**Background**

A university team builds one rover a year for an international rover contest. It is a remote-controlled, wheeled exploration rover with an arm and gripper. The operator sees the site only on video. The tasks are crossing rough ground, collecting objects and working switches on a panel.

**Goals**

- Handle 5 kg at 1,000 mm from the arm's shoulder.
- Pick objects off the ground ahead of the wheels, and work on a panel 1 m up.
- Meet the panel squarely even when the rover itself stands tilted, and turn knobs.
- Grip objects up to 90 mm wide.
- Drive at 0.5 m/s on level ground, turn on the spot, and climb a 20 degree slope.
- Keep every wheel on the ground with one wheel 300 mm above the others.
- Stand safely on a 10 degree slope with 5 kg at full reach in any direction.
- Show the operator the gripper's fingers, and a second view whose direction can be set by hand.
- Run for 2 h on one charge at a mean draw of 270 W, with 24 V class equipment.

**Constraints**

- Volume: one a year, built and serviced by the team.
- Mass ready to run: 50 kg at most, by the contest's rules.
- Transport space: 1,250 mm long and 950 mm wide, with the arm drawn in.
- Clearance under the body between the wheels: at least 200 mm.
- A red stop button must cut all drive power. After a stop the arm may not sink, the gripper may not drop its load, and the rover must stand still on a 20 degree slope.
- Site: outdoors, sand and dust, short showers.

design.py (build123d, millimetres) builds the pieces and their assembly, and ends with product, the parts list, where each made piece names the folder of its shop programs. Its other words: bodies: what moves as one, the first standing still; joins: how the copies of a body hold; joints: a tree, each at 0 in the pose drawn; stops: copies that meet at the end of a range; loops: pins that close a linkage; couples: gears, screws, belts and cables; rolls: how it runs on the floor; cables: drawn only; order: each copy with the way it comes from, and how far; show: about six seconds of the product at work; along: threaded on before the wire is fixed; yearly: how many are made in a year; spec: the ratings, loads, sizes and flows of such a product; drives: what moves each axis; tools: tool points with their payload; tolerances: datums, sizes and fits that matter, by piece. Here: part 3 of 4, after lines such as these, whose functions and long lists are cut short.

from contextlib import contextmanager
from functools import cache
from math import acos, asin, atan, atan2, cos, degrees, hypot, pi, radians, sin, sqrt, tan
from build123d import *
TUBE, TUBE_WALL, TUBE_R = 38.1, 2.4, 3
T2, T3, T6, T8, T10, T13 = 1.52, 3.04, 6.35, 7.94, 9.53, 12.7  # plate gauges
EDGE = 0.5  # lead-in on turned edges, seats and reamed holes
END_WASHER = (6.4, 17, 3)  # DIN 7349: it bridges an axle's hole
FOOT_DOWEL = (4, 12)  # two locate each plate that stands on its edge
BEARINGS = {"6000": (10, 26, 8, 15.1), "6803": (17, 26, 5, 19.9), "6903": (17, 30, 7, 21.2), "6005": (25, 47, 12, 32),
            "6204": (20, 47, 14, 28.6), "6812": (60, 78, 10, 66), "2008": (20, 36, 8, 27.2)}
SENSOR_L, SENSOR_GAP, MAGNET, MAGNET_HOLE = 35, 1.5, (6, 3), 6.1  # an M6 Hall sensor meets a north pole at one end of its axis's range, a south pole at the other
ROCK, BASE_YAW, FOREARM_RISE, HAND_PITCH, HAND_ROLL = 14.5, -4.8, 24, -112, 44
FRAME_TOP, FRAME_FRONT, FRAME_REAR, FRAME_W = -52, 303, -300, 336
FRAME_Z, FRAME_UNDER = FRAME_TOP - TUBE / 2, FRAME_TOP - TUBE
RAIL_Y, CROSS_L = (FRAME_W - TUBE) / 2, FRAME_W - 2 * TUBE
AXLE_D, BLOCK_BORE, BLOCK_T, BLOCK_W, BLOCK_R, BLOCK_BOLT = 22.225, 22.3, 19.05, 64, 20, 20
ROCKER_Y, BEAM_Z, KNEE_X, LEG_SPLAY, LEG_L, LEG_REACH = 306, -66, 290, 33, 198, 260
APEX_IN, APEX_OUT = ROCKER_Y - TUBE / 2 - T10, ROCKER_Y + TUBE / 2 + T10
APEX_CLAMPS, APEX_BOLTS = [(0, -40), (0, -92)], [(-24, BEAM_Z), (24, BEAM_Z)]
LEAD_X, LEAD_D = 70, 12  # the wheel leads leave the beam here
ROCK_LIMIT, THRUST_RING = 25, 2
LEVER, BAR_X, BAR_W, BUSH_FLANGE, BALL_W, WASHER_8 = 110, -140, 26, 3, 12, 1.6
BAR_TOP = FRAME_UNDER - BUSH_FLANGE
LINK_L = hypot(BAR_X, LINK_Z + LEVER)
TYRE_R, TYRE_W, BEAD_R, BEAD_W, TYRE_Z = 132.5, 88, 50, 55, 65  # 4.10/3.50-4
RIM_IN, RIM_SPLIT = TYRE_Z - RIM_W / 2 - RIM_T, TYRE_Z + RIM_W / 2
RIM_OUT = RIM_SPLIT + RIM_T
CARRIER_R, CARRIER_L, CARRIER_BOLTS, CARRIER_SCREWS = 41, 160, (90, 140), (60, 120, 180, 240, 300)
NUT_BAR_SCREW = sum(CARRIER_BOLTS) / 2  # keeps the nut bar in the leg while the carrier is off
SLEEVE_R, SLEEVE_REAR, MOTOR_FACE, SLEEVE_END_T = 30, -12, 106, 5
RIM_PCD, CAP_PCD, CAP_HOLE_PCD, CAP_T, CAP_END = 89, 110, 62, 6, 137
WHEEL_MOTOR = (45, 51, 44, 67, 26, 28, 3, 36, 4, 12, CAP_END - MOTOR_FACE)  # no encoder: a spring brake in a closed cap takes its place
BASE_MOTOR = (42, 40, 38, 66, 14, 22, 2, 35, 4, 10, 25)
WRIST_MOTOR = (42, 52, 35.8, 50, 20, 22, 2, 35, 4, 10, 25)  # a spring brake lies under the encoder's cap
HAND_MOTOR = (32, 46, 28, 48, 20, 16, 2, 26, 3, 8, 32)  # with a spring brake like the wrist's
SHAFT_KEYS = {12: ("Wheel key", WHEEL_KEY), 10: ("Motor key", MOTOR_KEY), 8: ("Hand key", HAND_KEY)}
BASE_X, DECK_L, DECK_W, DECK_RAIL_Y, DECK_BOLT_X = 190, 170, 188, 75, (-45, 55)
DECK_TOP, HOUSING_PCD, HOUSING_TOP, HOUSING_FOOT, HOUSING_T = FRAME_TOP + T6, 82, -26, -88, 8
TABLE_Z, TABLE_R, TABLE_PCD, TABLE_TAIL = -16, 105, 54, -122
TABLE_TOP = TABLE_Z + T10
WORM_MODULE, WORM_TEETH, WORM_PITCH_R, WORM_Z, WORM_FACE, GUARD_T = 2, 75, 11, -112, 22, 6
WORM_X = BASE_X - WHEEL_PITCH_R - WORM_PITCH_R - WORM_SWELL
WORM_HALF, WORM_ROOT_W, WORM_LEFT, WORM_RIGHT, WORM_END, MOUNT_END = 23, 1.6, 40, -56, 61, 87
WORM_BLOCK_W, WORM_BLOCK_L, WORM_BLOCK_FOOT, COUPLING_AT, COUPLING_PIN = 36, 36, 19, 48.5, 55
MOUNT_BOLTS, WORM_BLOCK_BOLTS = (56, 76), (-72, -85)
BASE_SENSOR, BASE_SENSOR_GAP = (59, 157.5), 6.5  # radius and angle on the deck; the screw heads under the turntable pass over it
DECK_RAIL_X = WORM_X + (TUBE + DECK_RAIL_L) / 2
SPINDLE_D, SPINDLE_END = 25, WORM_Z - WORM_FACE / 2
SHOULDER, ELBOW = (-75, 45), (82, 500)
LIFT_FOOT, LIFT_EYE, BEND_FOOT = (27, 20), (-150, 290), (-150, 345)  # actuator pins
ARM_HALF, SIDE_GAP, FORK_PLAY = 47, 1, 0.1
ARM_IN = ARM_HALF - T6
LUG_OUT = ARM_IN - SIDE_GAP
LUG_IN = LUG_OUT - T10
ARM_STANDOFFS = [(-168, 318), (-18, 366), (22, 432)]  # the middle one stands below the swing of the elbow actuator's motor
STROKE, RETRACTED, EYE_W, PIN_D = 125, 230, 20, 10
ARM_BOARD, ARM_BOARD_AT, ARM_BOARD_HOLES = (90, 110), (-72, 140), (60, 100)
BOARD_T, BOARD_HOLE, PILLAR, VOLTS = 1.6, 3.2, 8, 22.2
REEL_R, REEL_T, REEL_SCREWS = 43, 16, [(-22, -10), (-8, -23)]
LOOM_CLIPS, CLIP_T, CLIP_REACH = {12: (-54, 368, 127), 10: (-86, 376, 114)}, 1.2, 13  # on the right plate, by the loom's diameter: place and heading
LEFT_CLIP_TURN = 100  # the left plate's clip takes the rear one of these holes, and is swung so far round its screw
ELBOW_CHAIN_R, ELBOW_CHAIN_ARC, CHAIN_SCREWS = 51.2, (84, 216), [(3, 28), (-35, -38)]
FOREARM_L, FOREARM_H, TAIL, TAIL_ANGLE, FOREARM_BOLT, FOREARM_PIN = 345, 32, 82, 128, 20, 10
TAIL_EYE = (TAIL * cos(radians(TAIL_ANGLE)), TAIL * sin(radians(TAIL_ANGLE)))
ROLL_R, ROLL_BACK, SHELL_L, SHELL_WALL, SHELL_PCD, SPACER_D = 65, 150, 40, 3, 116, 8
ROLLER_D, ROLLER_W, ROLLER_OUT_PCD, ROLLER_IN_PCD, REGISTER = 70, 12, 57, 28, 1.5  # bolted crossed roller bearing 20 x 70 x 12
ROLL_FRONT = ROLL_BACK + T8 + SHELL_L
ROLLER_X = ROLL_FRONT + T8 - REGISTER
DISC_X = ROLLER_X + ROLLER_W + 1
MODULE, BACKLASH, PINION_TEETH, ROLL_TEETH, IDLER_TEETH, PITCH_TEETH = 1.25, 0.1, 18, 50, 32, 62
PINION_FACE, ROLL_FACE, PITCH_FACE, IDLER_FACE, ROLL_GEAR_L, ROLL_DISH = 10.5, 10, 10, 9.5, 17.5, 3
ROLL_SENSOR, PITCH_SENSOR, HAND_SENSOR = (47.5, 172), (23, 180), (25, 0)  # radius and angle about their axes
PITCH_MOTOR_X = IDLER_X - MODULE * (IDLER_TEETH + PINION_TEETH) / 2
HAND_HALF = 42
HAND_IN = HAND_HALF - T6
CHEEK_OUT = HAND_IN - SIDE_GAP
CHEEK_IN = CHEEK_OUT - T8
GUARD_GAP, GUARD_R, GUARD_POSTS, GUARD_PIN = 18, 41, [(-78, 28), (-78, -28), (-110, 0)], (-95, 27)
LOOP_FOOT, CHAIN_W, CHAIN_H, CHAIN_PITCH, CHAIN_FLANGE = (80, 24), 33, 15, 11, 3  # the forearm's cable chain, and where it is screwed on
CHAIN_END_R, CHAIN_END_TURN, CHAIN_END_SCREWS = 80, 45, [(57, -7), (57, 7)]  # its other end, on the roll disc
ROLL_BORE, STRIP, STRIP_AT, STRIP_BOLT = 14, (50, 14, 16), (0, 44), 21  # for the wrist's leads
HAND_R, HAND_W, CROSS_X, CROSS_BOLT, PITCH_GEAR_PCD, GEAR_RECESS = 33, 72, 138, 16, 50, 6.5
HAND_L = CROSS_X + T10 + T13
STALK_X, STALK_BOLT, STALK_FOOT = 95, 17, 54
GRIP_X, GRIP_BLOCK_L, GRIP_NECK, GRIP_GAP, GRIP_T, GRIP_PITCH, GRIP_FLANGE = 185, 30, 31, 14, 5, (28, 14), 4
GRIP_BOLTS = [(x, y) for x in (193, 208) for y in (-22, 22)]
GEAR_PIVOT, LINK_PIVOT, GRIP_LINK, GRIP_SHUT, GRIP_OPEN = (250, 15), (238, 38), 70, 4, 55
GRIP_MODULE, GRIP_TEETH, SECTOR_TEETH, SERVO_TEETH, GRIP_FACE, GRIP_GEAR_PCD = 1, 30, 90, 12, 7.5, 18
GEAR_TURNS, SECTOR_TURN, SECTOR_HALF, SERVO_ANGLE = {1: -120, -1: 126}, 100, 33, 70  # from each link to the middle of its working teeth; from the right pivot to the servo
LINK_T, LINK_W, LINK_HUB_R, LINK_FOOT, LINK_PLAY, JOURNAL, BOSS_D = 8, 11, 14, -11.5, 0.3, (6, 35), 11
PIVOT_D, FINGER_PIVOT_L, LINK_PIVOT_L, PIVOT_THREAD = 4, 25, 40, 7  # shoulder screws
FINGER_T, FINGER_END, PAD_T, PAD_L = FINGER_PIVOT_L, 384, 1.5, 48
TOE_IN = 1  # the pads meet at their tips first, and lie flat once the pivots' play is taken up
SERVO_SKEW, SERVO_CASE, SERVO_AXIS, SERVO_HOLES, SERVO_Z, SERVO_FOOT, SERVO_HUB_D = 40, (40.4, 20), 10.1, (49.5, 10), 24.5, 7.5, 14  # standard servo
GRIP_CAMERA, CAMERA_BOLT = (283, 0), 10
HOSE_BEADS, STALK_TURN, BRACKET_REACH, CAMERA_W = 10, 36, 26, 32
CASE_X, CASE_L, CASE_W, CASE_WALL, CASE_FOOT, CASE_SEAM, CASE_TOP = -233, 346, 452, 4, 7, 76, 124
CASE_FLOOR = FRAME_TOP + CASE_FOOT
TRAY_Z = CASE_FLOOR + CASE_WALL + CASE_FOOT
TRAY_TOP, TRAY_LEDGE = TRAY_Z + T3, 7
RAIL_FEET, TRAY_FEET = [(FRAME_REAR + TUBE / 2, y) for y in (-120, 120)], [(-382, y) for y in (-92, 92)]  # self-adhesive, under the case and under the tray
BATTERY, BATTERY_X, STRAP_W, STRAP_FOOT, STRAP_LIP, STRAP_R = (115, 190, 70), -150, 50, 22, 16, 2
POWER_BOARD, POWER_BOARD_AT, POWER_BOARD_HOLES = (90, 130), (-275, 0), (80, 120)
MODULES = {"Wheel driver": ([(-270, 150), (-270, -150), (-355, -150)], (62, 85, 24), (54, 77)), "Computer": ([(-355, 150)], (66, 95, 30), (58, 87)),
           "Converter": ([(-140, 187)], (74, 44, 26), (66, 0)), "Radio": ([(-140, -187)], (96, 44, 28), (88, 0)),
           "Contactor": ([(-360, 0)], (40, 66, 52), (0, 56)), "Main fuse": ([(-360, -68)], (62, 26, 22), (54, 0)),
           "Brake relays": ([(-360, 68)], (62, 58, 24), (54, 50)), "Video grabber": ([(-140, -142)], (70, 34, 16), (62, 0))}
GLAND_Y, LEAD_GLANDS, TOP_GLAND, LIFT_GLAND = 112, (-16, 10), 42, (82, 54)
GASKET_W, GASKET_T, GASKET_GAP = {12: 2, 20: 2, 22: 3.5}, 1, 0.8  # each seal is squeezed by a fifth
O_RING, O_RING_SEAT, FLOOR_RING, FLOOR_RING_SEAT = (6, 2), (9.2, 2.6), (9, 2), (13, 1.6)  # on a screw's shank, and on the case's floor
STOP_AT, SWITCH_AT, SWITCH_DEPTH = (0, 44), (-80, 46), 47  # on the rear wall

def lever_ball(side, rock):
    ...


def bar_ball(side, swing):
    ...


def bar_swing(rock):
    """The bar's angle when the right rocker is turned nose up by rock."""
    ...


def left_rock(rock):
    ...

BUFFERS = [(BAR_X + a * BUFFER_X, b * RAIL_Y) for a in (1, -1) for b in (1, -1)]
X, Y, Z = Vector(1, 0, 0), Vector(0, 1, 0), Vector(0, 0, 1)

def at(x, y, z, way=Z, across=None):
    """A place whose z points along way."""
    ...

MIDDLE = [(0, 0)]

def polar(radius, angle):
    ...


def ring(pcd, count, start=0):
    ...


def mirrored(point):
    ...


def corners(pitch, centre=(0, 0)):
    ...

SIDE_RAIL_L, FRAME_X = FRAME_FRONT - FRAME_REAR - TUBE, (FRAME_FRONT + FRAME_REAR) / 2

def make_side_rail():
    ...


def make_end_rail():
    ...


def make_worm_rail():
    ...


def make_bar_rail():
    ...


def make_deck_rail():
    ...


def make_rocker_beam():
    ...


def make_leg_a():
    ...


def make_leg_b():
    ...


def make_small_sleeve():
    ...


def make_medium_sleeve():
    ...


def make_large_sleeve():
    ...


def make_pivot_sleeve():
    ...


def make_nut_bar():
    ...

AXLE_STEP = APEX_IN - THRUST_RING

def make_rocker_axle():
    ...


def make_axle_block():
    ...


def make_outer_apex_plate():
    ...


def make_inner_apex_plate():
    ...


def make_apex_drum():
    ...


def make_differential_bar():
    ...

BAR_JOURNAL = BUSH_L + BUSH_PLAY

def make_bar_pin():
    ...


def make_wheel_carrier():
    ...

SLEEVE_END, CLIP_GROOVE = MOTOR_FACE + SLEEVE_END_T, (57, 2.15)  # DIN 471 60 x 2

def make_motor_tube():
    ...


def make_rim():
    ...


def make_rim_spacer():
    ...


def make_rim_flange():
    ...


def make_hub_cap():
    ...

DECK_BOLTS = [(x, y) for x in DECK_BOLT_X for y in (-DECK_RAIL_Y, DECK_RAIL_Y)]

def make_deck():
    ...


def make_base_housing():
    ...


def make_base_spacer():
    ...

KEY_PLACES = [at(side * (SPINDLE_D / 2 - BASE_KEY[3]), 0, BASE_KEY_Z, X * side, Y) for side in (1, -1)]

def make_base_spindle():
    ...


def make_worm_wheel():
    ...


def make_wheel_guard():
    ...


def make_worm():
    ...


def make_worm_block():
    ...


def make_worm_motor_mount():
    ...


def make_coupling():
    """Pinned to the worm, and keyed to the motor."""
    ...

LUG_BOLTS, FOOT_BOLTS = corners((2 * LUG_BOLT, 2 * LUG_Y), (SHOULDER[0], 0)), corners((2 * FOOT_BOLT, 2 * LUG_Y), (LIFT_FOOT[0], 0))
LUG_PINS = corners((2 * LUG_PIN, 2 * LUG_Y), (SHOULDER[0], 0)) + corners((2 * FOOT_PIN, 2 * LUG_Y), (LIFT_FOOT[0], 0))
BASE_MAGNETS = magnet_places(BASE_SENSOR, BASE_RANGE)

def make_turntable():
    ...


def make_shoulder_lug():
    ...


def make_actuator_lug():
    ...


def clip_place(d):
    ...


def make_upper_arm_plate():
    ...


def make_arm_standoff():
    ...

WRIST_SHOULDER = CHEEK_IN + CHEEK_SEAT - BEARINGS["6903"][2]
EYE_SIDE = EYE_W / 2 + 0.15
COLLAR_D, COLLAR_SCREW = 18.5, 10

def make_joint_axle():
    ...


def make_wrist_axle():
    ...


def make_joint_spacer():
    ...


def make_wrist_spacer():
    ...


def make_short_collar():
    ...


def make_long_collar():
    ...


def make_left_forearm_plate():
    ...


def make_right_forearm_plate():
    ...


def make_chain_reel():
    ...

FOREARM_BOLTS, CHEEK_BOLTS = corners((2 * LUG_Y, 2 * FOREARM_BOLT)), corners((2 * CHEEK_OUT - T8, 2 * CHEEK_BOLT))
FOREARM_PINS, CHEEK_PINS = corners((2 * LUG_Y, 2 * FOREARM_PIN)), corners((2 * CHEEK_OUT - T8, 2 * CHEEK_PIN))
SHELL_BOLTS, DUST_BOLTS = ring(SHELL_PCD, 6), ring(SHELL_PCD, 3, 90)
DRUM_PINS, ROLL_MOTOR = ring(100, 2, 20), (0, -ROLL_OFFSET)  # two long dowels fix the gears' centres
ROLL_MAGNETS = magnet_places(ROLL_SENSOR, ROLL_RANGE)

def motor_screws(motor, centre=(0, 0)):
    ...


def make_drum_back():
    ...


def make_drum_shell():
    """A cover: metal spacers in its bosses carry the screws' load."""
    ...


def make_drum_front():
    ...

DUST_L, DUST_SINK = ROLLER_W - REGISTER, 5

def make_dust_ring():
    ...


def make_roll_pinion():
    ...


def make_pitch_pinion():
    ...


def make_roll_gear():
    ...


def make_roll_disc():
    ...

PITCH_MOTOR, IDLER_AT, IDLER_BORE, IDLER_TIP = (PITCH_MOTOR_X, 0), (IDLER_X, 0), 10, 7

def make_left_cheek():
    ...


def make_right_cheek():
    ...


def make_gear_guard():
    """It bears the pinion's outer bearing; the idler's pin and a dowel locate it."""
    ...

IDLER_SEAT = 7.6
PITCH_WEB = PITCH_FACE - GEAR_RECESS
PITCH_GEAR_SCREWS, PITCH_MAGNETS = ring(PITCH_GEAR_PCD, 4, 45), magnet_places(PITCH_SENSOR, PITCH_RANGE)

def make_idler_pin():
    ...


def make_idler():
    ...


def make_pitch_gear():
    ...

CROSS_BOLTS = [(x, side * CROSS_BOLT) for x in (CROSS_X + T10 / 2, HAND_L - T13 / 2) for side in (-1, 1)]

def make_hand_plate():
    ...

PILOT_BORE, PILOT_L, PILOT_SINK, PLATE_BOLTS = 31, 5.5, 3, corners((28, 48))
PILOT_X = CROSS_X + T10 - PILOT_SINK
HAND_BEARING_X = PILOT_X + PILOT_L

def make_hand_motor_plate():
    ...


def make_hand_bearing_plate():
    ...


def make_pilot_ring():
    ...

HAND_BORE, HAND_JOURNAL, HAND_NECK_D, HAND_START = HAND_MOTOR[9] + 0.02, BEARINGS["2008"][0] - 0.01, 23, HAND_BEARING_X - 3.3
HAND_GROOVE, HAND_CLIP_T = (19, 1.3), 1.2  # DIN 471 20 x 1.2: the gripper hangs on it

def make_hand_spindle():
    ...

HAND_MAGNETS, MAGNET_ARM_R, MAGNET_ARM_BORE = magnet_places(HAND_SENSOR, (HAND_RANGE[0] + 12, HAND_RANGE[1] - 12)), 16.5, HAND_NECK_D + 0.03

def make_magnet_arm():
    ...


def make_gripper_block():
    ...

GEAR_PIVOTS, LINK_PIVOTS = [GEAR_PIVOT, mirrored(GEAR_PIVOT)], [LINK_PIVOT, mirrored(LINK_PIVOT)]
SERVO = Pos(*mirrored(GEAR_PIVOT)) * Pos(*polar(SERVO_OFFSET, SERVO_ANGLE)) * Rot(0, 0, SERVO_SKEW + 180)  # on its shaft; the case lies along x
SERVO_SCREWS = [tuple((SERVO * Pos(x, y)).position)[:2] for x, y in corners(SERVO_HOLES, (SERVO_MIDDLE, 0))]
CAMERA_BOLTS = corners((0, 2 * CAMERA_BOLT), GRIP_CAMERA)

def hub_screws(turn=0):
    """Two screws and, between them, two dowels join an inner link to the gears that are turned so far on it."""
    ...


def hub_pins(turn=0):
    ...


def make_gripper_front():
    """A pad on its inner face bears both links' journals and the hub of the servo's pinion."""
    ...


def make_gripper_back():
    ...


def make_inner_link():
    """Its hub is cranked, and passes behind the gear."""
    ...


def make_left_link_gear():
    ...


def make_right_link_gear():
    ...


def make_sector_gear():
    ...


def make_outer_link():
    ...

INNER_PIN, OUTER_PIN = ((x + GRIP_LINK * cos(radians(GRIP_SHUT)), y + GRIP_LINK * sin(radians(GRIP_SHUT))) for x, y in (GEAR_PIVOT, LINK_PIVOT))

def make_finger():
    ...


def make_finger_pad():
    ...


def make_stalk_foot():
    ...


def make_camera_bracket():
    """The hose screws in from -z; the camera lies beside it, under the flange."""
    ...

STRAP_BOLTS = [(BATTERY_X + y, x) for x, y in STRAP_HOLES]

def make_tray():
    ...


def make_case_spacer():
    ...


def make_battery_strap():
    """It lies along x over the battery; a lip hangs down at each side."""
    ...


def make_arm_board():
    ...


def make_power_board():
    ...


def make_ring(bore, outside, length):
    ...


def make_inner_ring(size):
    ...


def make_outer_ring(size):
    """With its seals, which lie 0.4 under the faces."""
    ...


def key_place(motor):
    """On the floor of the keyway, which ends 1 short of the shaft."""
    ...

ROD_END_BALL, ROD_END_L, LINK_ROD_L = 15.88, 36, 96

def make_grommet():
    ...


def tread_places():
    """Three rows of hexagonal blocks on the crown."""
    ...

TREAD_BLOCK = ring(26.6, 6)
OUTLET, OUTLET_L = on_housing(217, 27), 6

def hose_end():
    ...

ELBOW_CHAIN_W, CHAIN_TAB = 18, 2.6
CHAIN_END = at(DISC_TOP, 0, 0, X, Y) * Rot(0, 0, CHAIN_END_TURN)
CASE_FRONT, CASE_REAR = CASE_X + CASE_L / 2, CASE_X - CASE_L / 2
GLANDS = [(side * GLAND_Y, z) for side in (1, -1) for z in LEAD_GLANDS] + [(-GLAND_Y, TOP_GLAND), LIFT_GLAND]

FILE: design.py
# ---- Where the links stand
def tilt(angle):
    """Nose up."""
    return Rot(0, -angle, 0)


def flank(side, y, x=0, z=0):
    """A place at y from the middle, on the left (1) or right (-1), whose z points outward."""
    return Pos(x, side * y, z) * Rot(-90 * side, 0, 0)


def upright(y, x=0, z=0):
    """For a plate drawn as seen from the right, whose left face lies at y."""
    return flank(-1, -y, x, z)


def along(x):
    return at(x, 0, 0, X, Y)


FLIP = Rot(180, 0, 0)
SIDES = {1: "left", -1: "right"}
ROCKS, SWING = {1: left_rock(ROCK), -1: ROCK}, bar_swing(ROCK)
ROCKERS = {side: tilt(ROCKS[side]) * Rot(0, 0, 90 - 90 * side) for side in SIDES}
CARRIER_Y = ROCKER_Y + TUBE / 2


def leg_way(end):
    return Vector(end * sin(radians(LEG_SPLAY)), 0, -cos(radians(LEG_SPLAY)))


def carrier_place(side, end):
    return ROCKERS[side] * at(*(Vector(end * KNEE_X, CARRIER_Y, BEAM_Z) + leg_way(end) * LEG_REACH), Y, -leg_way(end))


def wheel_place(side, end):
    return at(*carrier_place(side, end).position, Y * side, Plane(tilt(ROCKS[1])).x_dir)


def tread_points(place, side, end):
    wheel = place * wheel_place(side, end) * Pos(0, 0, TYRE_Z)
    return [Plane(wheel * pad).from_local_coords(corner) for pad in tread_places() for corner in TREAD_BLOCK]


def standing():
    left, right = ((tilt(-ROCKS[1]) * wheel_place(side, 1) * Pos(0, 0, TYRE_Z)).position for side in (1, -1))
    lean = Rot(0, 0, -90) * Rot(degrees(atan((right.Z - left.Z) / (left.Y - right.Y))), 0, 0) * tilt(-ROCKS[1])
    return Pos(0, 0, -min(p.Z for p in tread_points(lean, 1, 1))) * lean


WORLD = standing()
ROVER = Location()
BASE = Pos(BASE_X, 0, 0)
TABLE = BASE * Rot(0, 0, BASE_YAW)
FOREARM = TABLE * Pos(ELBOW[0], 0, ELBOW[1]) * tilt(FOREARM_RISE)
WRIST = FOREARM * Pos(FOREARM_L, 0, 0)
HAND = WRIST * tilt(HAND_PITCH)
GRIPPER = HAND * Rot(HAND_ROLL, 0, 0)
BAR = Pos(BAR_X, 0, 0) * Rot(0, 0, SWING)
BEND_EYE = tuple((Pos(*ELBOW) * Rot(0, 0, FOREARM_RISE) * Pos(*TAIL_EYE)).position)[:2]


def spot(frame, point=(0, 0, 0)):
    return [round(v, 4) for v in (WORLD * frame * Pos(*point)).position]


def heading(frame, way=Z):
    plane = Plane(WORLD * frame)
    return [round(v, 7) for v in (plane.from_local_coords(way) - plane.origin).normalized()]


def meshing(turn, count, other, toward):
    """The turn of a gear of other teeth that lies at the angle toward from a gear of count teeth."""
    return toward + 180 + 180 / other - (turn - toward) * count / other


# ---- The copies, in the order of assembly. Screws in metal threads are set with medium thread locker
PLACES, BODIES, JOINS, STEPS, SCREWS, INSERTS, DOWELS = {}, {"frame": []}, [], [[]], {}, {}, {}


def copy(body, piece, place):
    PLACES.setdefault(piece, []).append(WORLD * place)
    name = f"{piece}-{len(PLACES[piece])}"
    BODIES.setdefault(body, []).append(name)
    return name


def step(names, frame, way, travel):
    STEPS[-1].append({"put": names, "from": heading(frame, way), "travel": travel})


def put(body, piece, place, way=Z, travel=40):
    """One copy, which comes from way in its own axes."""
    name = copy(body, piece, place)
    step([name], place, way, travel)
    return name


def put_all(body, piece, frame, points, travel=12):
    names = [copy(body, piece, frame * Pos(x, y)) for x, y in points]
    step(names, frame, Z, travel)
    return names


def screw(body, kind, d, length, frame, points=((0, 0),)):
    """Screws whose heads bear on z = 0 of the frame."""
    piece = f"{kind} screw M{d}x{length}"
    SCREWS[piece] = (kind, d, length)
    return put_all(body, piece, frame, points, length + 2)


def inserts(body, host, d, length, frame, points=((0, 0),)):
    """Flush with z = 0 of the frame."""
    piece = f"Insert M{d}x{length}"
    INSERTS[piece] = (d, length)
    JOINS.extend([name, host, "press"] for name in put_all(body, piece, frame, points, length + 2))


def dowels(body, host, d, length, frame, points=MIDDLE):
    """Pressed into the host, down to z = 0 of the frame."""
    piece = f"Dowel {d}x{length}"
    DOWELS[piece] = (d, length)
    JOINS.extend([name, host, "press"] for name in put_all(body, piece, frame, points, length + 2))


def foot_dowels(body, host, face, points):
    dowels(body, host, *FOOT_DOWEL, face * up(-FOOT_DOWEL[1] / 2), points)


def magnets(body, host, frame, points):
    """Flush with the host's underside, at z = 0 of the frame."""
    JOINS.extend([name, host, "glue"] for name in put_all(body, "Magnet", frame * under(MAGNET[1]), seen_under(points)))


def sensor(body, tip, seat, way=Z):
    """It looks along -z; its lock nut bears at seat."""
    put(body, "Hall sensor", tip, way, SENSOR_L + 2)
    put(body, "Thin nut M6", tip * up(seat), Z, SENSOR_L - seat + 2)


def sleeves(body, tube, d, frame, points):
    """Welded into a tube whose far face lies on z = 0 of the frame."""
    JOINS.extend([name, tube, "weld"] for name in put_all(body, {5: "Small sleeve", 6: "Medium sleeve", 8: "Large sleeve", 12: "Pivot sleeve"}[d], frame, points, TUBE + 2))


def unit(place, way, travel, *parts):
    """The parts (body, piece, and perhaps a place on the first) of one bought unit."""
    names = [copy(body, piece, place * (own[0] if own else Location())) for body, piece, *own in parts]
    step(names, place, way, travel)
    return names


def bearing(size, housing, outer, inner, place, way=Z, travel=20):
    names = unit(place, way, travel, (outer, f"Bearing {size} outer ring"), (inner, f"Bearing {size} inner ring"))
    JOINS.append([names[0], housing, "press"])
    return names


def gear_motor(name, motor, body, rotor, place, turn, travel):
    with group(f"{rotor} motor", place, -Z, travel):
        unit(place, -Z, travel, (body, f"{name} motor"), (body, f"{name} encoder"), (rotor, f"{name} motor shaft", Rot(0, 0, turn)))
        put(rotor, SHAFT_KEYS[motor[9]][0], place * Rot(0, 0, turn) * key_place(motor), Z, 5)


@contextmanager
def group(name, frame, way, travel):
    """Built aside, then brought in as one."""
    STEPS.append([])
    yield
    steps = STEPS.pop()
    STEPS[-1].append({"group": name, "steps": steps})
    step([f"@{name}"], frame, way, travel)


def up(z):
    return Pos(0, 0, z)


def under(z):
    return Pos(0, 0, z) * Rot(0, 180, 0) * Rot(0, 0, 180)


def seen_under(points):
    return [mirrored(point) for point in points]

def build_frame():
    ends = {side: put("frame", "Side rail", Pos(FRAME_X, side * RAIL_Y, FRAME_Z) * Rot(90 - 90 * side, 0, 0), Y) for side in SIDES}
    across = [put("frame", "End rail", Pos(x, 0, FRAME_Z) * Rot(0, 0, turn), Y) for x, turn in ((FRAME_FRONT - TUBE / 2, -90), (FRAME_REAR + TUBE / 2, 90))]
    across += [put("frame", piece, Pos(x, 0, FRAME_Z) * Rot(0, 0, 90)) for piece, x in (("Worm rail", WORM_X), ("Bar rail", BAR_X))]
    JOINS.extend([rail, side, "weld"] for rail in across for side in ends.values())
    for side in SIDES:
        rail = put("frame", "Deck rail", Pos(DECK_RAIL_X, side * DECK_RAIL_Y, FRAME_Z))
        JOINS.extend([rail, other, "weld"] for other in (across[0], across[2]))
        sleeves("frame", rail, 6, BASE * up(FRAME_UNDER), [(x, side * DECK_RAIL_Y) for x in DECK_BOLT_X])
        sleeves("frame", ends[side], 6, up(FRAME_UNDER), [(x, y) for x, y in BUFFERS if y * side > 0])
        sleeves("frame", ends[side], 8, up(FRAME_UNDER), corners((2 * BLOCK_BOLT, 0), (0, side * RAIL_Y)))
    sleeves("frame", across[2], 5, up(FRAME_UNDER), [(WORM_X, y) for y in MOUNT_BOLTS + WORM_BLOCK_BOLTS])
    sleeves("frame", across[3], 12, up(FRAME_UNDER), [(BAR_X, 0)])
    for side in SIDES:
        put("frame", "Axle block", upright(side * RAIL_Y + BLOCK_T / 2), Y)
        screw("frame", "Cap", 8, 55, Pos(0, side * RAIL_Y, 0) * under(FRAME_UNDER), corners((2 * BLOCK_BOLT, 0)))
    put("frame", "Rocker axle", flank(1, 0), Z, 2 * APEX_OUT)
    for side in SIDES:
        screw("frame", "Set", 6, 8, Pos(0, side * RAIL_Y, AXLE_D / 2 + 8))


def build_rocker(side):
    body, frame = f"{SIDES[side]} rocker", ROCKERS[side]
    put("frame", "Thrust ring", frame * flank(1, AXLE_STEP), Z, 65)
    with group(body, frame, Y, 80):
        beam = put(body, "Rocker beam", frame * upright(ROCKER_Y, 0, BEAM_Z))
        sleeves(body, beam, 6, frame * upright(CARRIER_Y), APEX_BOLTS)
        for end, piece in ((1, "Leg A"), (-1, "Leg B")):
            middle = Vector(end * KNEE_X, ROCKER_Y, BEAM_Z) + leg_way(end) * (LEG_L / 2)
            JOINS.append([put(body, piece, frame * at(*middle, Y * -end, leg_way(end)), X), beam, "weld"])
        STEPS[-1].append({"put": [copy(body, "Grommet", frame * Pos(side * LEAD_X, ROCKER_Y, BEAM_Z - TUBE / 2))], "from": heading(frame, -Z), "travel": 8})
        inner, outer = frame * upright(APEX_IN + T10), frame * upright(APEX_OUT)
        bearing("6204", put(body, "Inner apex plate", inner), body, "frame", frame * flank(1, APEX_IN), -Z)
        put(body, "Apex drum", frame * flank(1, APEX_IN + T10))
        with group(f"{body} outer plate", frame, Y, 20):
            bearing("6204", put(body, "Outer apex plate", outer), body, "frame", frame * flank(1, APEX_OUT - BEARINGS["6204"][2]), -Z)
        screw(body, "Cap", 6, 55, inner * up(T10), APEX_BOLTS)
        screw(body, "Cap", 6, 55, outer * under(0), seen_under(APEX_CLAMPS))
        for end in (1, -1):
            carrier = carrier_place(side, end)
            put(body, "Nut bar", carrier * up(-TUBE_WALL - T8), -X, 100)
            screw(body, "Button", 4, 8, carrier, [(NUT_BAR_SCREW, 0)])
            put(body, "Wheel carrier", carrier)
            screw(body, "Button", 8, 20, carrier * up(T10), [(x, 0) for x in CARRIER_BOLTS])
    put("frame", "Large washer M8", frame * flank(1, APEX_OUT), Z, 5)
    screw("frame", "Cap", 8, 20, frame * flank(1, APEX_OUT + 2))


def wheel_name(side, end):
    return f"{SIDES[side]} {'front' if side * end > 0 else 'rear'} wheel"


WHEELS = [(side, end) for side in SIDES for end in (side, -side)]


def build_wheel(side, end):
    rocker, body, fixed, turning = f"{SIDES[side]} rocker", wheel_name(side, end), carrier_place(side, end), wheel_place(side, end)
    with group(body, fixed, Z, 60):
        put(rocker, "Motor tube", fixed)
        motor = fixed * up(MOTOR_FACE)
        unit(motor, -Z, 160, (rocker, "Wheel motor"), (rocker, "Wheel brake"), (body, "Wheel motor shaft", motor.inverse() * turning * up(MOTOR_FACE)))
        screw(rocker, "Cap", 4, 12, fixed * up(SLEEVE_END), motor_screws(WHEEL_MOTOR))
        with group(f"{body} rim", fixed, Z, 120):
            rim = put(body, "Rim", turning)
            bearing("6812", rim, body, rocker, turning * up(RIM_IN), -Z)
            put(rocker, "Rim spacer", turning * up(RIM_IN + 10), Z, 50)
            bearing("6812", rim, body, rocker, turning * up(RIM_SPLIT - 10))
            JOINS.append([put(body, "Tyre", turning * up(TYRE_Z), Z, 80), rim, "press"])
            put(body, "Rim flange", turning * up(RIM_SPLIT))
            screw(body, "Countersunk", 4, 20, turning * up(RIM_OUT), ring(RIM_PCD, 6))
        put(rocker, "Circlip", fixed * up(RIM_SPLIT), Z, 50)
        put(body, "Wheel key", turning * up(MOTOR_FACE) * key_place(WHEEL_MOTOR), Z, 5)
        put(body, "Hub cap", turning)
        screw(body, "Cap", 5, 16, turning * up(RIM_OUT + CAP_T), ring(CAP_PCD, 8, 22.5))
        put(body, "Hub washer", turning * up(CAP_END), Z, 5)
        screw(body, "Button", 4, 12, turning * up(CAP_END + 1.5))
    for angle in CARRIER_SCREWS:
        screw(rocker, "Button", 4, 16, fixed * Rot(0, 0, angle) * at(CARRIER_R, 0, T10 / 2, X))


def build_differential():
    pin = BAR * up(FRAME_UNDER - BAR_JOURNAL)
    with group("bar", ROVER, -Z, 40):
        bar = put("bar", "Differential bar", BAR * up(BAR_TOP - T10))
        JOINS.append([put("bar", "Bar bush", BAR * up(BAR_TOP)), bar, "press"])
    put("frame", "Bar pin", pin, -Z, 60)
    axle_end("frame", BAR * up(FRAME_TOP))
    for side, name in SIDES.items():
        body, rocker = f"{name} link", f"{name} rocker"
        front, rear = lever_ball(side, ROCKS[side]), bar_ball(side, SWING)
        way = (front - rear).normalized()
        lever, crank = at(*front, Y * -side), at(*rear, -Z)
        link = at(*rear, way, Z.cross(way))
        put(rocker, "Washer M8", lever * under(-BALL_W / 2), -Z, 5)
        put("bar", "Washer M8", crank * under(-BALL_W / 2), -Z, 5)
        with group(body, ROVER, Vector(0, -side, -1), 30):
            put(body, "Link rod", link * up((LINK_L + LINK_ROD_L) / 2))
            for place, holder, ball in ((link * under(0), "bar", crank), (link * up(LINK_L) * Rot(0, 0, 90), rocker, lever)):
                put(body, "Thin nut M8", place * under(-ROD_END_L), -Z, 25)
                unit(place, Z, 20, (body, "Rod end"), (holder, "Rod end ball", place.inverse() * ball))
        screw(rocker, "Cap", 8, 25, lever * up(BALL_W / 2))
        screw("bar", "Cap", 8, 25, crank * up(BALL_W / 2))


def build_base():
    put("frame", "Deck", BASE * up(FRAME_TOP))
    sensor("frame", BASE * at(*polar(*BASE_SENSOR), TABLE_Z - BASE_SENSOR_GAP, -Z), TABLE_Z - BASE_SENSOR_GAP - FRAME_TOP)
    screw("frame", "Button", 6, 55, BASE * up(DECK_TOP), DECK_BOLTS)
    put_all("frame", "Lock nut M6", BASE * under(FRAME_UNDER), DECK_BOLTS)
    with group("base bearing", ROVER, Z, 60):
        housing = put("frame", "Base housing", BASE)
        bearing("6005", housing, "frame", "turntable", BASE * up(HOUSING_TOP - 12))
        put("turntable", "Base spacer", BASE * up(HOUSING_FOOT + 12), -Z, 55)
        bearing("6005", housing, "frame", "turntable", BASE * up(HOUSING_FOOT), -Z)
    screw("frame", "Cap", 5, 14, BASE * up(DECK_TOP + HOUSING_T), ring(HOUSING_PCD, 6))
    put("turntable", "Base spindle", TABLE, Z, 110)
    for place in KEY_PLACES:
        put("turntable", "Base key", TABLE * place, Z, 10)
    put("turntable", "Worm wheel", TABLE * up(WORM_Z), -Z, 45)
    put("turntable", "Wheel guard", TABLE * under(SPINDLE_END))
    screw("turntable", "Countersunk", 8, 20, TABLE * under(SPINDLE_END - GUARD_T))
    pitch = 360 / WORM_TEETH
    turn = 360 * ((BASE_YAW - 180) % pitch) / pitch
    mount, worm = at(WORM_X, 0, WORM_Z, Y, -X), at(WORM_X, 0, WORM_Z, Y, X) * Rot(0, 0, turn)
    with group("worm drive", ROVER, -X, 30):
        holder = put("frame", "Worm motor mount", mount)
        inserts("frame", holder, 5, 10, Pos(WORM_X, 0, FRAME_UNDER), [(0, y) for y in MOUNT_BOLTS])
        gear_motor("Base", BASE_MOTOR, "frame", "worm", at(WORM_X, MOUNT_END, WORM_Z, -Y, X), -turn, 30)
        with group("worm", worm, -Z, 50):  # its thread is packed with a PTFE grease for plastics
            put("worm", "Worm", worm)
            bearing("6000", holder, "frame", "worm", mount * up(WORM_LEFT), Z, 25)
            coupling = put("worm", "Coupling", worm * up(COUPLING_AT))
            dowels("worm", coupling, 4, 16, worm * at(0, -8, COUPLING_PIN, Y))
        screw("frame", "Cap", 4, 55, mount * under(WORM_LEFT), motor_screws(BASE_MOTOR))
        far = at(WORM_X, WORM_RIGHT, WORM_Z, -Y, X)
        with group("worm block", far, Z, 15):
            holder = put("frame", "Worm block", far)
            inserts("frame", holder, 5, 10, Pos(WORM_X, 0, FRAME_UNDER), [(0, y) for y in WORM_BLOCK_BOLTS])
            bearing("6000", holder, "frame", "worm", far, -Z)
    screw("frame", "Cap", 5, 50, Pos(WORM_X, 0, FRAME_TOP), [(0, y) for y in MOUNT_BOLTS + WORM_BLOCK_BOLTS])
    with group("turntable", ROVER, Z, 30):
        table = put("turntable", "Turntable", TABLE * up(TABLE_Z))
        magnets("turntable", table, TABLE * up(TABLE_Z), BASE_MAGNETS)
        foot_dowels("turntable", table, TABLE * up(TABLE_TOP), LUG_PINS)
        shoulder = TABLE * Pos(SHOULDER[0], 0, SHOULDER[1])
        pivot_pair(shoulder, Z, dict.fromkeys(SIDES, "Shoulder lug"), "turntable", "upper arm")
        for side in SIDES:
            put("turntable", "Actuator lug", TABLE * flank(side, LUG_IN, *LIFT_FOOT) * Rot(0, 0, 90 + 90 * side), Y)
        screw("turntable", "Cap", 5, 20, TABLE * under(TABLE_Z), LUG_BOLTS + FOOT_BOLTS)
    screw("turntable", "Button", 6, 16, TABLE * up(TABLE_TOP), ring(TABLE_PCD, 6))


def pivot_pair(frame, way, plates, outer, inner, face=LUG_IN, shoulder=LUG_IN, spacer="Joint spacer"):
    """Two plates with their bearings close on the spacer, and go onto their dowels together. Like plates are turned round, handed ones mirrored."""
    with group(f"{outer} plates", frame, way, 12):
        put(inner, spacer, frame * flank(1, 0))
        for side, name in SIDES.items():
            turn = Rot(0, 0, 90 + 90 * side if plates[1] == plates[-1] else 0)
            with group(f"{name} {outer} plate", frame, Y * side, 15):
                bearing("6903", put(outer, plates[side], frame * flank(side, face) * turn), outer, inner, frame * flank(side, shoulder), -Z)


def handed(piece):
    return {side: f"{name.capitalize()} {piece}" for side, name in SIDES.items()}


def axle_end(body, place):
    put(body, "Thick washer M6", place, Z, 8)
    screw(body, "Button", 6, 16, place * up(END_WASHER[2]))


def pivot_axle(frame, body):
    put(body, "Joint axle", frame * flank(1, -ARM_HALF), -Z, 2 * ARM_HALF + 5)
    axle_end(body, frame * flank(1, ARM_HALF))


def actuator_place(foot, eye):
    way = Vector(eye[0] - foot[0], 0, eye[1] - foot[1])
    return TABLE * at(foot[0], 0, foot[1], way, Vector(-way.Z, 0, way.X)), way.length


ACTUATORS = {"lift": actuator_place(LIFT_FOOT, LIFT_EYE), "bend": actuator_place(BEND_FOOT, BEND_EYE)}


def put_actuator(name, way, travel):
    place, length = ACTUATORS[name]
    unit(place, way, travel, (f"{name} case", "Actuator case"), (f"{name} case", "Actuator grommet", OUTLET), (f"{name} rod", "Actuator rod", up(length)))


def eye_pin(body, point, long, way):
    """Two collars keep the actuator's eye in the middle of its pin; with their set screws slack, the pin pushes out."""
    frame, length = TABLE * Pos(point[0], 0, point[1]), 100 if long else 80
    collars = [frame * at(0, side * EYE_SIDE, 0, Y * side, way) for side in SIDES]
    for place in collars:
        put(body, "Long collar" if long else "Short collar", place, X, 120 if long else 30)
    put(body, f"Dowel pin 10x{length}", frame * flank(-1, -length / 2), Z, length + 5)
    for place in collars:
        screw(body, "Set", 4, 4, place * at(PIN_D / 2 + 4, 0, COLLAR_SCREW, X))


def loom_clip(d, side):
    place = clip_place(d) if side < 0 else clip_place(10) * Pos(0, CLIP_REACH) * Rot(0, 0, LEFT_CLIP_TURN) * Pos(0, -CLIP_REACH)
    return TABLE * upright(side * ARM_HALF) * place * Rot(0, 90 + 90 * side, 0)


def build_arm():
    shoulder = TABLE * Pos(SHOULDER[0], 0, SHOULDER[1])
    with group("upper arm", TABLE, Z, 80):
        right, left = TABLE * upright(-ARM_IN), TABLE * upright(ARM_HALF)
        put("upper arm", "Upper arm plate", right)
        put_all("upper arm", "Arm standoff", right * under(0), seen_under(ARM_STANDOFFS))
        put("upper arm", "Upper arm plate", left, -Z)
        screw("upper arm", "Cap", 5, 16, right * up(T6), ARM_STANDOFFS)
        screw("upper arm", "Cap", 5, 16, left * under(0), seen_under(ARM_STANDOFFS))
    pivot_axle(shoulder, "upper arm")
    put_actuator("lift", Vector(-1, 0, 1), 60)
    eye_pin("turntable", LIFT_FOOT, False, X)
    eye_pin("upper arm", LIFT_EYE, True, Vector(-1, 0, -1))
    with group("forearm", FOREARM, X, 90):
        build_forearm()
    pivot_axle(FOREARM, "upper arm")
    put_actuator("bend", X, 80)
    eye_pin("upper arm", BEND_FOOT, True, Vector(-1, 0, 1))
    eye_pin("forearm", BEND_EYE, False, Z)
    outside = TABLE * flank(1, ARM_HALF, *ELBOW)
    put("upper arm", "Chain reel", outside)
    screw("upper arm", "Cap", 4, 12, outside * up(6), seen_under(REEL_SCREWS))
    put("upper arm", "Elbow chain", TABLE * upright(ARM_HALF, *ELBOW), -Z)
    for point, z, length in zip(CHAIN_SCREWS, (REEL_T, 0), (25, 8)):
        screw("upper arm", "Cap", 4, length, outside * up(z + CHAIN_TAB), [mirrored(point)])
    for d, side in ((12, 1), (12, -1), (10, -1)):
        put("upper arm", f"Loom clip {d}", loom_clip(d, side), Z, 20)
        screw("upper arm", "Button", 4, 8, loom_clip(d, side) * Pos(0, CLIP_REACH, 2 * CLIP_T))
    board = right * Pos(*ARM_BOARD_AT, T6)
    put_board("upper arm", "Arm board", board, ARM_BOARD_HOLES)


def put_board(body, piece, place, holes):
    put_all(body, "Pillar", place, corners(holes))
    put(body, piece, place * up(PILLAR))
    screw(body, "Cap", 3, 6, place * up(PILLAR + BOARD_T), corners(holes))


def build_forearm():
    back = FOREARM * along(ROLL_BACK)
    plate = put("forearm", "Drum back", back)
    motor, turn = back * Pos(*ROLL_MOTOR), meshing(0, ROLL_TEETH, PINION_TEETH, -90)
    bearing("6803", plate, "forearm", "roll pinion", motor * up(T8 - BEARINGS["6803"][2]))
    JOINS.append([put("forearm", "Snap bush", back, -Z, 16), plate, "press"])
    dowels("forearm", plate, 6, 55, back * up(EDGE), DRUM_PINS)
    foot_dowels("forearm", plate, back * under(0), FOREARM_PINS)
    pivot_pair(FOREARM, -X, handed("forearm plate"), "forearm", "upper arm")
    screw("forearm", "Cap", 5, 20, back * up(T8), FOREARM_BOLTS)
    put("forearm", "Terminal strip", back * Pos(*STRIP_AT) * under(0))
    screw("forearm", "Cap", 3, 10, back * Pos(*STRIP_AT) * under(-4), corners((2 * STRIP_BOLT, 0)))
    wrist_drive("forearm", "Roll pinion", motor, turn, 26)
    put("forearm", "Drum shell", back * up(T8), Z, 50)
    put_all("forearm", "Drum spacer", back * up(T8), SHELL_BOLTS, 45)
    front, rollers = FOREARM * along(ROLL_FRONT), FOREARM * along(ROLLER_X)
    with group("roll bearing", FOREARM, X, 60):
        bearing("6803", put("forearm", "Drum front", front), "forearm", "roll pinion", front * Pos(*ROLL_MOTOR), -Z)
        unit(rollers, Z, 20, ("forearm", "Roll bearing outer ring"), ("wrist", "Roll bearing inner ring"))
        screw("forearm", "Cap", 3, 14, rollers * up(ROLLER_W - 3.3), ring(ROLLER_OUT_PCD, 6))
        gear = put("wrist", "Roll gear", rollers * up(-ROLL_GEAR_L), -Z)
        screw("wrist", "Cap", 3, 20, rollers * under(ROLL_DISH - ROLL_GEAR_L), ring(ROLLER_IN_PCD, 6))
        JOINS.append([put("wrist", "Long snap bush", rollers * up(ROLL_DISH - ROLL_GEAR_L), -Z, 22), gear, "press"])
        reach = DISC_X - SENSOR_GAP - ROLL_FRONT
        sensor("forearm", front * at(*polar(*ROLL_SENSOR), reach, -Z), reach)
    for point in SHELL_BOLTS:
        screw("forearm", "Cap", 4, 55, back * under(0), [point])
    put("forearm", "Dust ring", front * up(T8))
    screw("forearm", "Cap", 3, 12, front * up(T8 + DUST_L - DUST_SINK), DUST_BOLTS)


def wrist_drive(body, pinion, motor, turn, travel):
    """The teeth run in grease."""
    gear_motor("Wrist", WRIST_MOTOR, body, pinion.lower(), motor, turn, travel)
    screw(body, "Cap", 4, 16, motor * up(T8), motor_screws(WRIST_MOTOR))
    put(pinion.lower(), pinion, motor * Rot(0, 0, turn), Z, 30)


def build_wrist():
    disc = FOREARM * along(DISC_X)
    outside, motor = WRIST * flank(1, CHEEK_OUT), WRIST * flank(1, CHEEK_IN, PITCH_MOTOR_X)
    with group("wrist fork", FOREARM, X, 20):
        plate = put("wrist", "Roll disc", disc)
        magnets("wrist", plate, disc, ROLL_MAGNETS)
        JOINS.append([put("wrist", "Snap bush", disc * under(T6), -Z, 16), plate, "press"])
        foot_dowels("wrist", plate, disc * up(T6), CHEEK_PINS)
        pivot_pair(WRIST, X, handed("cheek"), "wrist", "hand", CHEEK_IN, WRIST_SHOULDER, "Wrist spacer")
        screw("wrist", "Cap", 4, 16, disc * under(0), CHEEK_BOLTS)
        bearing("6803", "Left cheek-1", "wrist", "pitch pinion", motor * up(T8 - BEARINGS["6803"][2]))
        JOINS.append([put("wrist", "Idler pin", outside * Pos(*IDLER_AT)), "Left cheek-1", "press"])
        dowels("wrist", "Left cheek-1", 6, 32, outside * up(-T8), [GUARD_PIN])
        sensor("wrist", WRIST * flank(-1, CHEEK_OUT) * at(*polar(*PITCH_SENSOR), 0, -Z), T8, -Z)
    screw("wrist", "Cap", 3, 12, disc * up(T6), ring(ROLLER_IN_PCD, 6))
    STEPS[-1].append({"put": [copy("forearm", "Forearm chain", FOREARM), copy("wrist", "Forearm chain end", FOREARM * CHAIN_END)], "in_place": "wound"})
    screw("forearm", "Cap", 4, 12, FOREARM * flank(-1, LUG_OUT + 4, *LOOP_FOOT))
    screw("wrist", "Cap", 4, 8, FOREARM * CHAIN_END * up(CHAIN_FLANGE), CHAIN_END_SCREWS)
    idler = meshing(-HAND_PITCH, PITCH_TEETH, IDLER_TEETH, 180)
    wrist_drive("wrist", "Pitch pinion", motor, meshing(idler, IDLER_TEETH, PINION_TEETH, 180), 90)
    with group("hand", HAND, X, 80):
        build_gripper()
        build_hand()
    gear = HAND * flank(1, HAND_HALF)
    put("hand", "Wrist axle", HAND * flank(1, -HAND_HALF), -Z, 2 * HAND_HALF + 10)
    put("hand", "Pitch gear", gear)
    screw("hand", "Countersunk", 4, 10, gear * up(PITCH_WEB), PITCH_GEAR_SCREWS)
    axle_end("hand", gear * up(PITCH_WEB))
    put("idler", "Idler", outside * Pos(*IDLER_AT, IDLER_SEAT + 0.1) * Rot(0, 0, idler))
    put_all("wrist", "Guard post", outside, GUARD_POSTS, 30)
    with group("gear guard", outside, Z, 20):
        bearing("6803", put("wrist", "Gear guard", outside * up(GUARD_GAP)), "wrist", "pitch pinion", outside * Pos(*PITCH_MOTOR, GUARD_GAP), -Z)
    screw("wrist", "Cap", 4, 30, outside * up(GUARD_GAP + T6), GUARD_POSTS)


def build_hand():
    """It is built up from the gripper's spindle."""
    spindle, top, bottom = GRIPPER * along(0), HAND * along(CROSS_X), HAND * at(HAND_L, 0, 0, -X, Y)
    arm = spindle * up(HAND_L + SENSOR_GAP)
    magnets("gripper", put("gripper", "Magnet arm", arm, -Z), arm, HAND_MAGNETS)
    screw("gripper", "Set", 3, 5, arm * at(HAND_NECK_D / 2 + 5, 0, T6 / 2, X))
    with group("hand bearing", HAND, -X, 20):
        put("hand", "Hand bearing plate", bottom)
        unit(HAND * along(HAND_BEARING_X), -Z, 20, ("hand", "Bearing 2008 outer ring"), ("gripper", "Bearing 2008 inner ring"))
    put("gripper", "Hand circlip", spindle * up(HAND_BEARING_X - HAND_CLIP_T), -Z, 10)
    put("hand", "Pilot ring", HAND * along(PILOT_X - 0.02), -Z, 10)
    with group("hand motor", HAND, -X, 40):
        put("hand", "Hand motor plate", top)
        gear_motor("Hand", HAND_MOTOR, "hand", "gripper", top, HAND_ROLL, 40)
        screw("hand", "Countersunk", 3, 12, top * up(T10 - PILOT_SINK), motor_screws(HAND_MOTOR))
    screw("hand", "Cap", 4, 20, top * under(0), PLATE_BOLTS)
    sensor("hand", bottom * Pos(*polar(*HAND_SENSOR)), T10 + T13)
    put("hand", "Hand plate", HAND * flank(1, HAND_IN))
    right = HAND * flank(-1, HAND_IN)
    with group("right hand plate", right, Z, 40):
        magnets("hand", put("hand", "Hand plate", right), right, PITCH_MAGNETS)
    for side in SIDES:
        screw("hand", "Cap", 4, 16, HAND * flank(side, HAND_HALF), CROSS_BOLTS)


def build_inner_link(side):
    body, place = f"{SIDES[side]} inner link", link_place(GEAR_PIVOT, side)
    with group(body, place, -Z, 45):
        gear = put(body, handed("link gear")[side], place * Rot(0, 0, GEAR_TURNS[side]) * up(-LINK_T / 2))
        dowels(body, gear, *JOURNAL, place * up(LINK_PLAY - GRIP_GAP - GRIP_T))
        dowels(body, gear, 4, 12 if side > 0 else 20, place * up(-LINK_T / 2 - 6), hub_pins())
        put(body, "Inner link", place, -Z)
        if side < 0:
            put(body, "Sector gear", place * Rot(0, 0, SECTOR_TURN) * up(LINK_T / 2))
        screw(body, "Button", 4, 12 if side > 0 else 20, place * under(LINK_FOOT), hub_screws())


def link_place(pivot, side):
    return GRIPPER * Pos(pivot[0], side * pivot[1]) * Rot(0, 0, side * GRIP_SHUT)


def pivot_screws(body, length, head, points):
    put_all(body, f"Shoulder screw {PIVOT_D}x{length}", GRIPPER * up(head), points, length + PIVOT_THREAD + 2)
    put_all(body, "Lock nut M3", GRIPPER * under(head - length), seen_under(points))


def build_gripper():
    front, back = GRIP_GAP + GRIP_T, -GRIP_GAP - GRIP_T
    spindle = GRIPPER * along(0)
    inserts("gripper", put("gripper", "Gripper block", GRIPPER), 4, 8, spindle * under(GRIP_X), corners(GRIP_PITCH))
    put("gripper", "Hand spindle", spindle, -Z)
    screw("gripper", "Cap", 4, 16, spindle * under(GRIP_X - GRIP_FLANGE), corners(GRIP_PITCH))
    inserts("gripper", put("gripper", "Gripper front", GRIPPER), 3, 6, GRIPPER * up(SERVO_Z), SERVO_SCREWS)
    pinion = meshing(SECTOR_TURN - GRIP_SHUT, SECTOR_TEETH, SERVO_TEETH, SERVO_ANGLE) - SERVO_SKEW - 180
    unit(GRIPPER * SERVO * up(SERVO_Z) * FLIP, -Z, 25, ("gripper", "Servo"), ("grip pinion", "Servo output", Rot(0, 0, -pinion)))
    screw("gripper", "Button", 3, 8, GRIPPER * up(SERVO_Z + 2.5), SERVO_SCREWS)
    for side in (-1, 1):
        build_inner_link(side)
        put(f"{SIDES[side]} outer link", "Outer link", link_place(LINK_PIVOT, side), -Z)
    with group("gripper back", GRIPPER, -Z, 30):
        put("gripper", "Gripper back", GRIPPER * up(back))
        put("gripper", "Camera", GRIPPER * Pos(*GRIP_CAMERA) * under(back))
        screw("gripper", "Button", 3, 10, GRIPPER * up(-GRIP_GAP), CAMERA_BOLTS)
    screw("gripper", "Cap", 3, 45, GRIPPER * up(front), GRIP_BOLTS)
    put_all("gripper", "Lock nut M3", GRIPPER * under(back), seen_under(GRIP_BOLTS))
    pivot_screws("gripper", LINK_PIVOT_L, front, LINK_PIVOTS)
    for side, name in SIDES.items():
        body, place = f"{name} finger", GRIPPER * Rot(90 - 90 * side, 0, 0)
        with group(body, place, X, 40):
            finger, pad = put(body, "Finger", place), Pos(FINGER_END, PAD_T) * Rot(0, 0, -TOE_IN) * at(-PAD_L / 2, 0, 0, -Y, X)
            JOINS.append([put(body, "Finger pad", place * pad), finger, "glue"])
        pivot_screws(body, FINGER_PIVOT_L, FINGER_T / 2, [(x, side * y) for x, y in (INNER_PIN, OUTER_PIN)])


STALK = HAND * flank(1, HAND_HALF, STALK_X)
STALK_END = STALK * up(STALK_FOOT) * hose_end() * Rot(0, 0, STALK_TURN)


def build_stalk():
    inserts("hand", put("hand", "Stalk foot", STALK), 8, 12, STALK * up(STALK_FOOT))
    screw("hand", "Cap", 4, 10, STALK * up(5), corners((0, 2 * STALK_BOLT)))
    put("hand", "Hose", STALK * up(STALK_FOOT), Z, 15)
    with group("stalk camera", STALK_END, Z, 25):
        inserts("hand", put("hand", "Camera bracket", STALK_END), 8, 12, STALK_END * under(0))
        put("hand", "Camera", STALK_END * Pos(BRACKET_REACH, 0) * under(0))
        screw("hand", "Button", 3, 8, STALK_END * Pos(BRACKET_REACH, 0, 4), corners((0, 2 * CAMERA_BOLT)))

def build_case():
    step([copy("frame", "Case spacer", Pos(*point) * under(CASE_FLOOR)) for point in BUFFERS], ROVER, Z, 12)
    JOINS.extend([put("frame", "Rubber foot", Pos(*point) * under(FRAME_TOP), -Z), "End rail-2", "glue"] for point in RAIL_FEET)
    with group("case", ROVER, Z, 60):
        case = put("frame", "Case", ROVER)
        floor = CASE_FLOOR + CASE_WALL
        put_all("frame", "Floor O-ring", up(floor + FLOOR_RING_SEAT[1] / 2), BUFFERS, 130)
        put_all("frame", "Case spacer", up(floor), BUFFERS, 130)
        put_all("frame", "O-ring", up(TRAY_Z - O_RING_SEAT[1] / 2), BUFFERS, 130)
        with group("tray", ROVER, Z, 130):
            tray = put("frame", "Tray", up(TRAY_Z))
            JOINS.extend([put("frame", "Rubber foot", Pos(*point, TRAY_Z), -Z), tray, "glue"] for point in TRAY_FEET)
        for d, y, z in [*[(12, *place) for place in GLANDS], (20, GLAND_Y, TOP_GLAND)]:
            put("frame", f"Gasket {d}", at(CASE_FRONT, y, z, X, Y), Z, 12)
            put("frame", f"Gland M{d}", at(CASE_FRONT + GASKET_GAP, y, z, X, Y), Z, 12)
            nut = copy("frame", f"Gland nut M{d}", at(CASE_FRONT, y, z, X, Y) * under(-CASE_WALL))
            STEPS[-1].append({"put": [nut], "path": [[length * v for v in heading(ROVER, way)] for way, length in ((-X, 10), (Z, 110))]})
    put_all("frame", "Buffer", under(FRAME_UNDER), BUFFERS, 30)
    screw("frame", "Cap", 6, 65, up(TRAY_TOP), BUFFERS)
    for name, (spots, _, pitch) in MODULES.items():
        put_all("frame", name, up(TRAY_TOP), spots, 120)
        screw("frame", "Cap", 3, 6, up(TRAY_TOP + 3), [p for centre in spots for p in corners(pitch, centre)])
    put_board("frame", "Power board", Pos(*POWER_BOARD_AT, TRAY_TOP), POWER_BOARD_HOLES)
    for piece, (y, z) in (("Stop button", STOP_AT), ("Main switch", SWITCH_AT)):
        wall = at(CASE_REAR, y, z, -X, Y)
        put("frame", "Gasket 22", wall, Z, 12)
        put("frame", piece, wall * up(GASKET_GAP), Z, SWITCH_DEPTH + 3)
        put("frame", "Panel nut", wall * under(-CASE_WALL), Z, SWITCH_DEPTH)
    battery = put("frame", "Battery", Pos(BATTERY_X, 0, TRAY_TOP), Z, 120)
    JOINS.append([put("frame", "Battery pad", Pos(BATTERY_X, 0, TRAY_TOP + BATTERY[2]), Z, 60), battery, "glue"])
    put("frame", "Battery strap", Pos(BATTERY_X, 0, TRAY_TOP) * Rot(0, 0, 90), Z, 120)
    screw("frame", "Cap", 3, 6, up(TRAY_TOP + T2), STRAP_BOLTS)
    lid = put("frame", "Case lid", ROVER, Z, 30)
    for side in SIDES:
        latch = put("frame", "Latch", Pos(CASE_X, side * CASE_W / 2, CASE_SEAM) * Rot(0, 0, 90 * side), X, 12)
        JOINS.extend([latch, half, "clamp"] for half in (case, lid))


build_frame()
for rocker_side in SIDES:
    build_rocker(rocker_side)
build_differential()
for wheel in WHEELS:
    build_wheel(*wheel)
build_case()
build_base()
build_arm()
build_wrist()
build_stalk()
PLUG = at(243, 187, 12, Vector(0.2, -0.25, 1), Vector(0, -1, -0.25))
put("frame", "Loom plug", PLUG)


def copies(piece, shape):
    return [place * shape for place in PLACES[piece]]


if __name__ == "__main__":
    assembly = Compound(children=[
        *copies("Side rail", make_side_rail()),  # Side rail
        *copies("End rail", make_end_rail()),  # End rail
        *copies("Worm rail", make_worm_rail()),  # Worm rail
        *copies("Bar rail", make_bar_rail()),  # Bar rail
        *copies("Deck rail", make_deck_rail()),  # Deck rail
        *copies("Medium sleeve", make_medium_sleeve()),  # Medium sleeve
        *copies("Large sleeve", make_large_sleeve()),  # Large sleeve
        *copies("Small sleeve", make_small_sleeve()),  # Small sleeve
        *copies("Pivot sleeve", make_pivot_sleeve()),  # Pivot sleeve
        *copies("Axle block", make_axle_block()),  # Axle block
        *copies("Rocker axle", make_rocker_axle()),  # Rocker axle
        *copies("Rocker beam", make_rocker_beam()),  # Rocker beam
        *copies("Leg A", make_leg_a()),  # Leg A
        *copies("Leg B", make_leg_b()),  # Leg B
        *copies("Inner apex plate", make_inner_apex_plate()),  # Inner apex plate
        *copies("Apex drum", make_apex_drum()),  # Apex drum
        *copies("Outer apex plate", make_outer_apex_plate()),  # Outer apex plate
        *copies("Nut bar", make_nut_bar()),  # Nut bar
        *copies("Wheel carrier", make_wheel_carrier()),  # Wheel carrier
        *copies("Differential bar", make_differential_bar()),  # Differential bar
        *copies("Bar pin", make_bar_pin()),  # Bar pin
        *copies("Motor tube", make_motor_tube()),  # Motor tube
        *copies("Rim", make_rim()),  # Rim
        *copies("Rim spacer", make_rim_spacer()),  # Rim spacer
        *copies("Rim flange", make_rim_flange()),  # Rim flange
        *copies("Hub cap", make_hub_cap()),  # Hub cap
        *copies("Case spacer", make_case_spacer()),  # Case spacer
        *copies("Tray", make_tray()),  # Tray
        *copies("Power board", make_power_board()),  # Power board
        *copies("Battery strap", make_battery_strap()),  # Battery strap
        *copies("Deck", make_deck()),  # Deck
        *copies("Base housing", make_base_housing()),  # Base housing
        *copies("Base spacer", make_base_spacer()),  # Base spacer
        *copies("Base spindle", make_base_spindle()),  # Base spindle
        *copies("Worm wheel", make_worm_wheel()),  # Worm wheel
        *copies("Wheel guard", make_wheel_guard()),  # Wheel guard
        *copies("Worm motor mount", make_worm_motor_mount()),  # Worm motor mount
        *copies("Worm", make_worm()),  # Worm
        *copies("Coupling", make_coupling()),  # Coupling
        *copies("Worm block", make_worm_block()),  # Worm block
        *copies("Turntable", make_turntable()),  # Turntable
        *copies("Joint spacer", make_joint_spacer()),  # Joint spacer
        *copies("Shoulder lug", make_shoulder_lug()),  # Shoulder lug
        *copies("Actuator lug", make_actuator_lug()),  # Actuator lug
        *copies("Upper arm plate", make_upper_arm_plate()),  # Upper arm plate
        *copies("Arm standoff", make_arm_standoff()),  # Arm standoff
        *copies("Joint axle", make_joint_axle()),  # Joint axle
        *copies("Short collar", make_short_collar()),  # Short collar
        *copies("Long collar", make_long_collar()),  # Long collar
        *copies("Drum back", make_drum_back()),  # Drum back
        *copies("Left forearm plate", make_left_forearm_plate()),  # Left forearm plate
        *copies("Right forearm plate", make_right_forearm_plate()),  # Right forearm plate
        *copies("Roll pinion", make_roll_pinion()),  # Roll pinion
        *copies("Drum shell", make_drum_shell()),  # Drum shell
        *copies("Drum front", make_drum_front()),  # Drum front
        *copies("Roll gear", make_roll_gear()),  # Roll gear
        *copies("Dust ring", make_dust_ring()),  # Dust ring
        *copies("Chain reel", make_chain_reel()),  # Chain reel
        *copies("Arm board", make_arm_board()),  # Arm board
        *copies("Roll disc", make_roll_disc()),  # Roll disc
        *copies("Wrist spacer", make_wrist_spacer()),  # Wrist spacer
        *copies("Left cheek", make_left_cheek()),  # Left cheek
        *copies("Right cheek", make_right_cheek()),  # Right cheek
        *copies("Idler pin", make_idler_pin()),  # Idler pin
        *copies("Pitch pinion", make_pitch_pinion()),  # Pitch pinion
        *copies("Gripper block", make_gripper_block()),  # Gripper block
        *copies("Hand spindle", make_hand_spindle()),  # Hand spindle
        *copies("Gripper front", make_gripper_front()),  # Gripper front
        *copies("Right link gear", make_right_link_gear()),  # Right link gear
        *copies("Inner link", make_inner_link()),  # Inner link
        *copies("Sector gear", make_sector_gear()),  # Sector gear
        *copies("Outer link", make_outer_link()),  # Outer link
        *copies("Left link gear", make_left_link_gear()),  # Left link gear
        *copies("Gripper back", make_gripper_back()),  # Gripper back
        *copies("Finger", make_finger()),  # Finger
        *copies("Finger pad", make_finger_pad()),  # Finger pad
        *copies("Magnet arm", make_magnet_arm()),  # Magnet arm
        *copies("Hand bearing plate", make_hand_bearing_plate()),  # Hand bearing plate
        *copies("Pilot ring", make_pilot_ring()),  # Pilot ring
        *copies("Hand motor plate", make_hand_motor_plate()),  # Hand motor plate
        *copies("Hand plate", make_hand_plate()),  # Hand plate
        *copies("Wrist axle", make_wrist_axle()),  # Wrist axle
        *copies("Pitch gear", make_pitch_gear()),  # Pitch gear
        *copies("Idler", make_idler()),  # Idler
        *copies("Gear guard", make_gear_guard()),  # Gear guard
        *copies("Stalk foot", make_stalk_foot()),  # Stalk foot
        *copies("Camera bracket", make_camera_bracket()),  # Camera bracket
        *copies("Thrust ring", make_ring(20.05, 28, THRUST_RING)),  # Thrust ring
        *copies("Grommet", make_grommet()),  # Grommet
        *copies("Bearing 6204 outer ring", make_outer_ring("6204")),  # Bearing 6204 outer ring
        *copies("Bearing 6204 inner ring", make_inner_ring("6204")),  # Bearing 6204 inner ring
        *copies("Large washer M8", make_ring(8.4, 24, 2)),  # Large washer M8
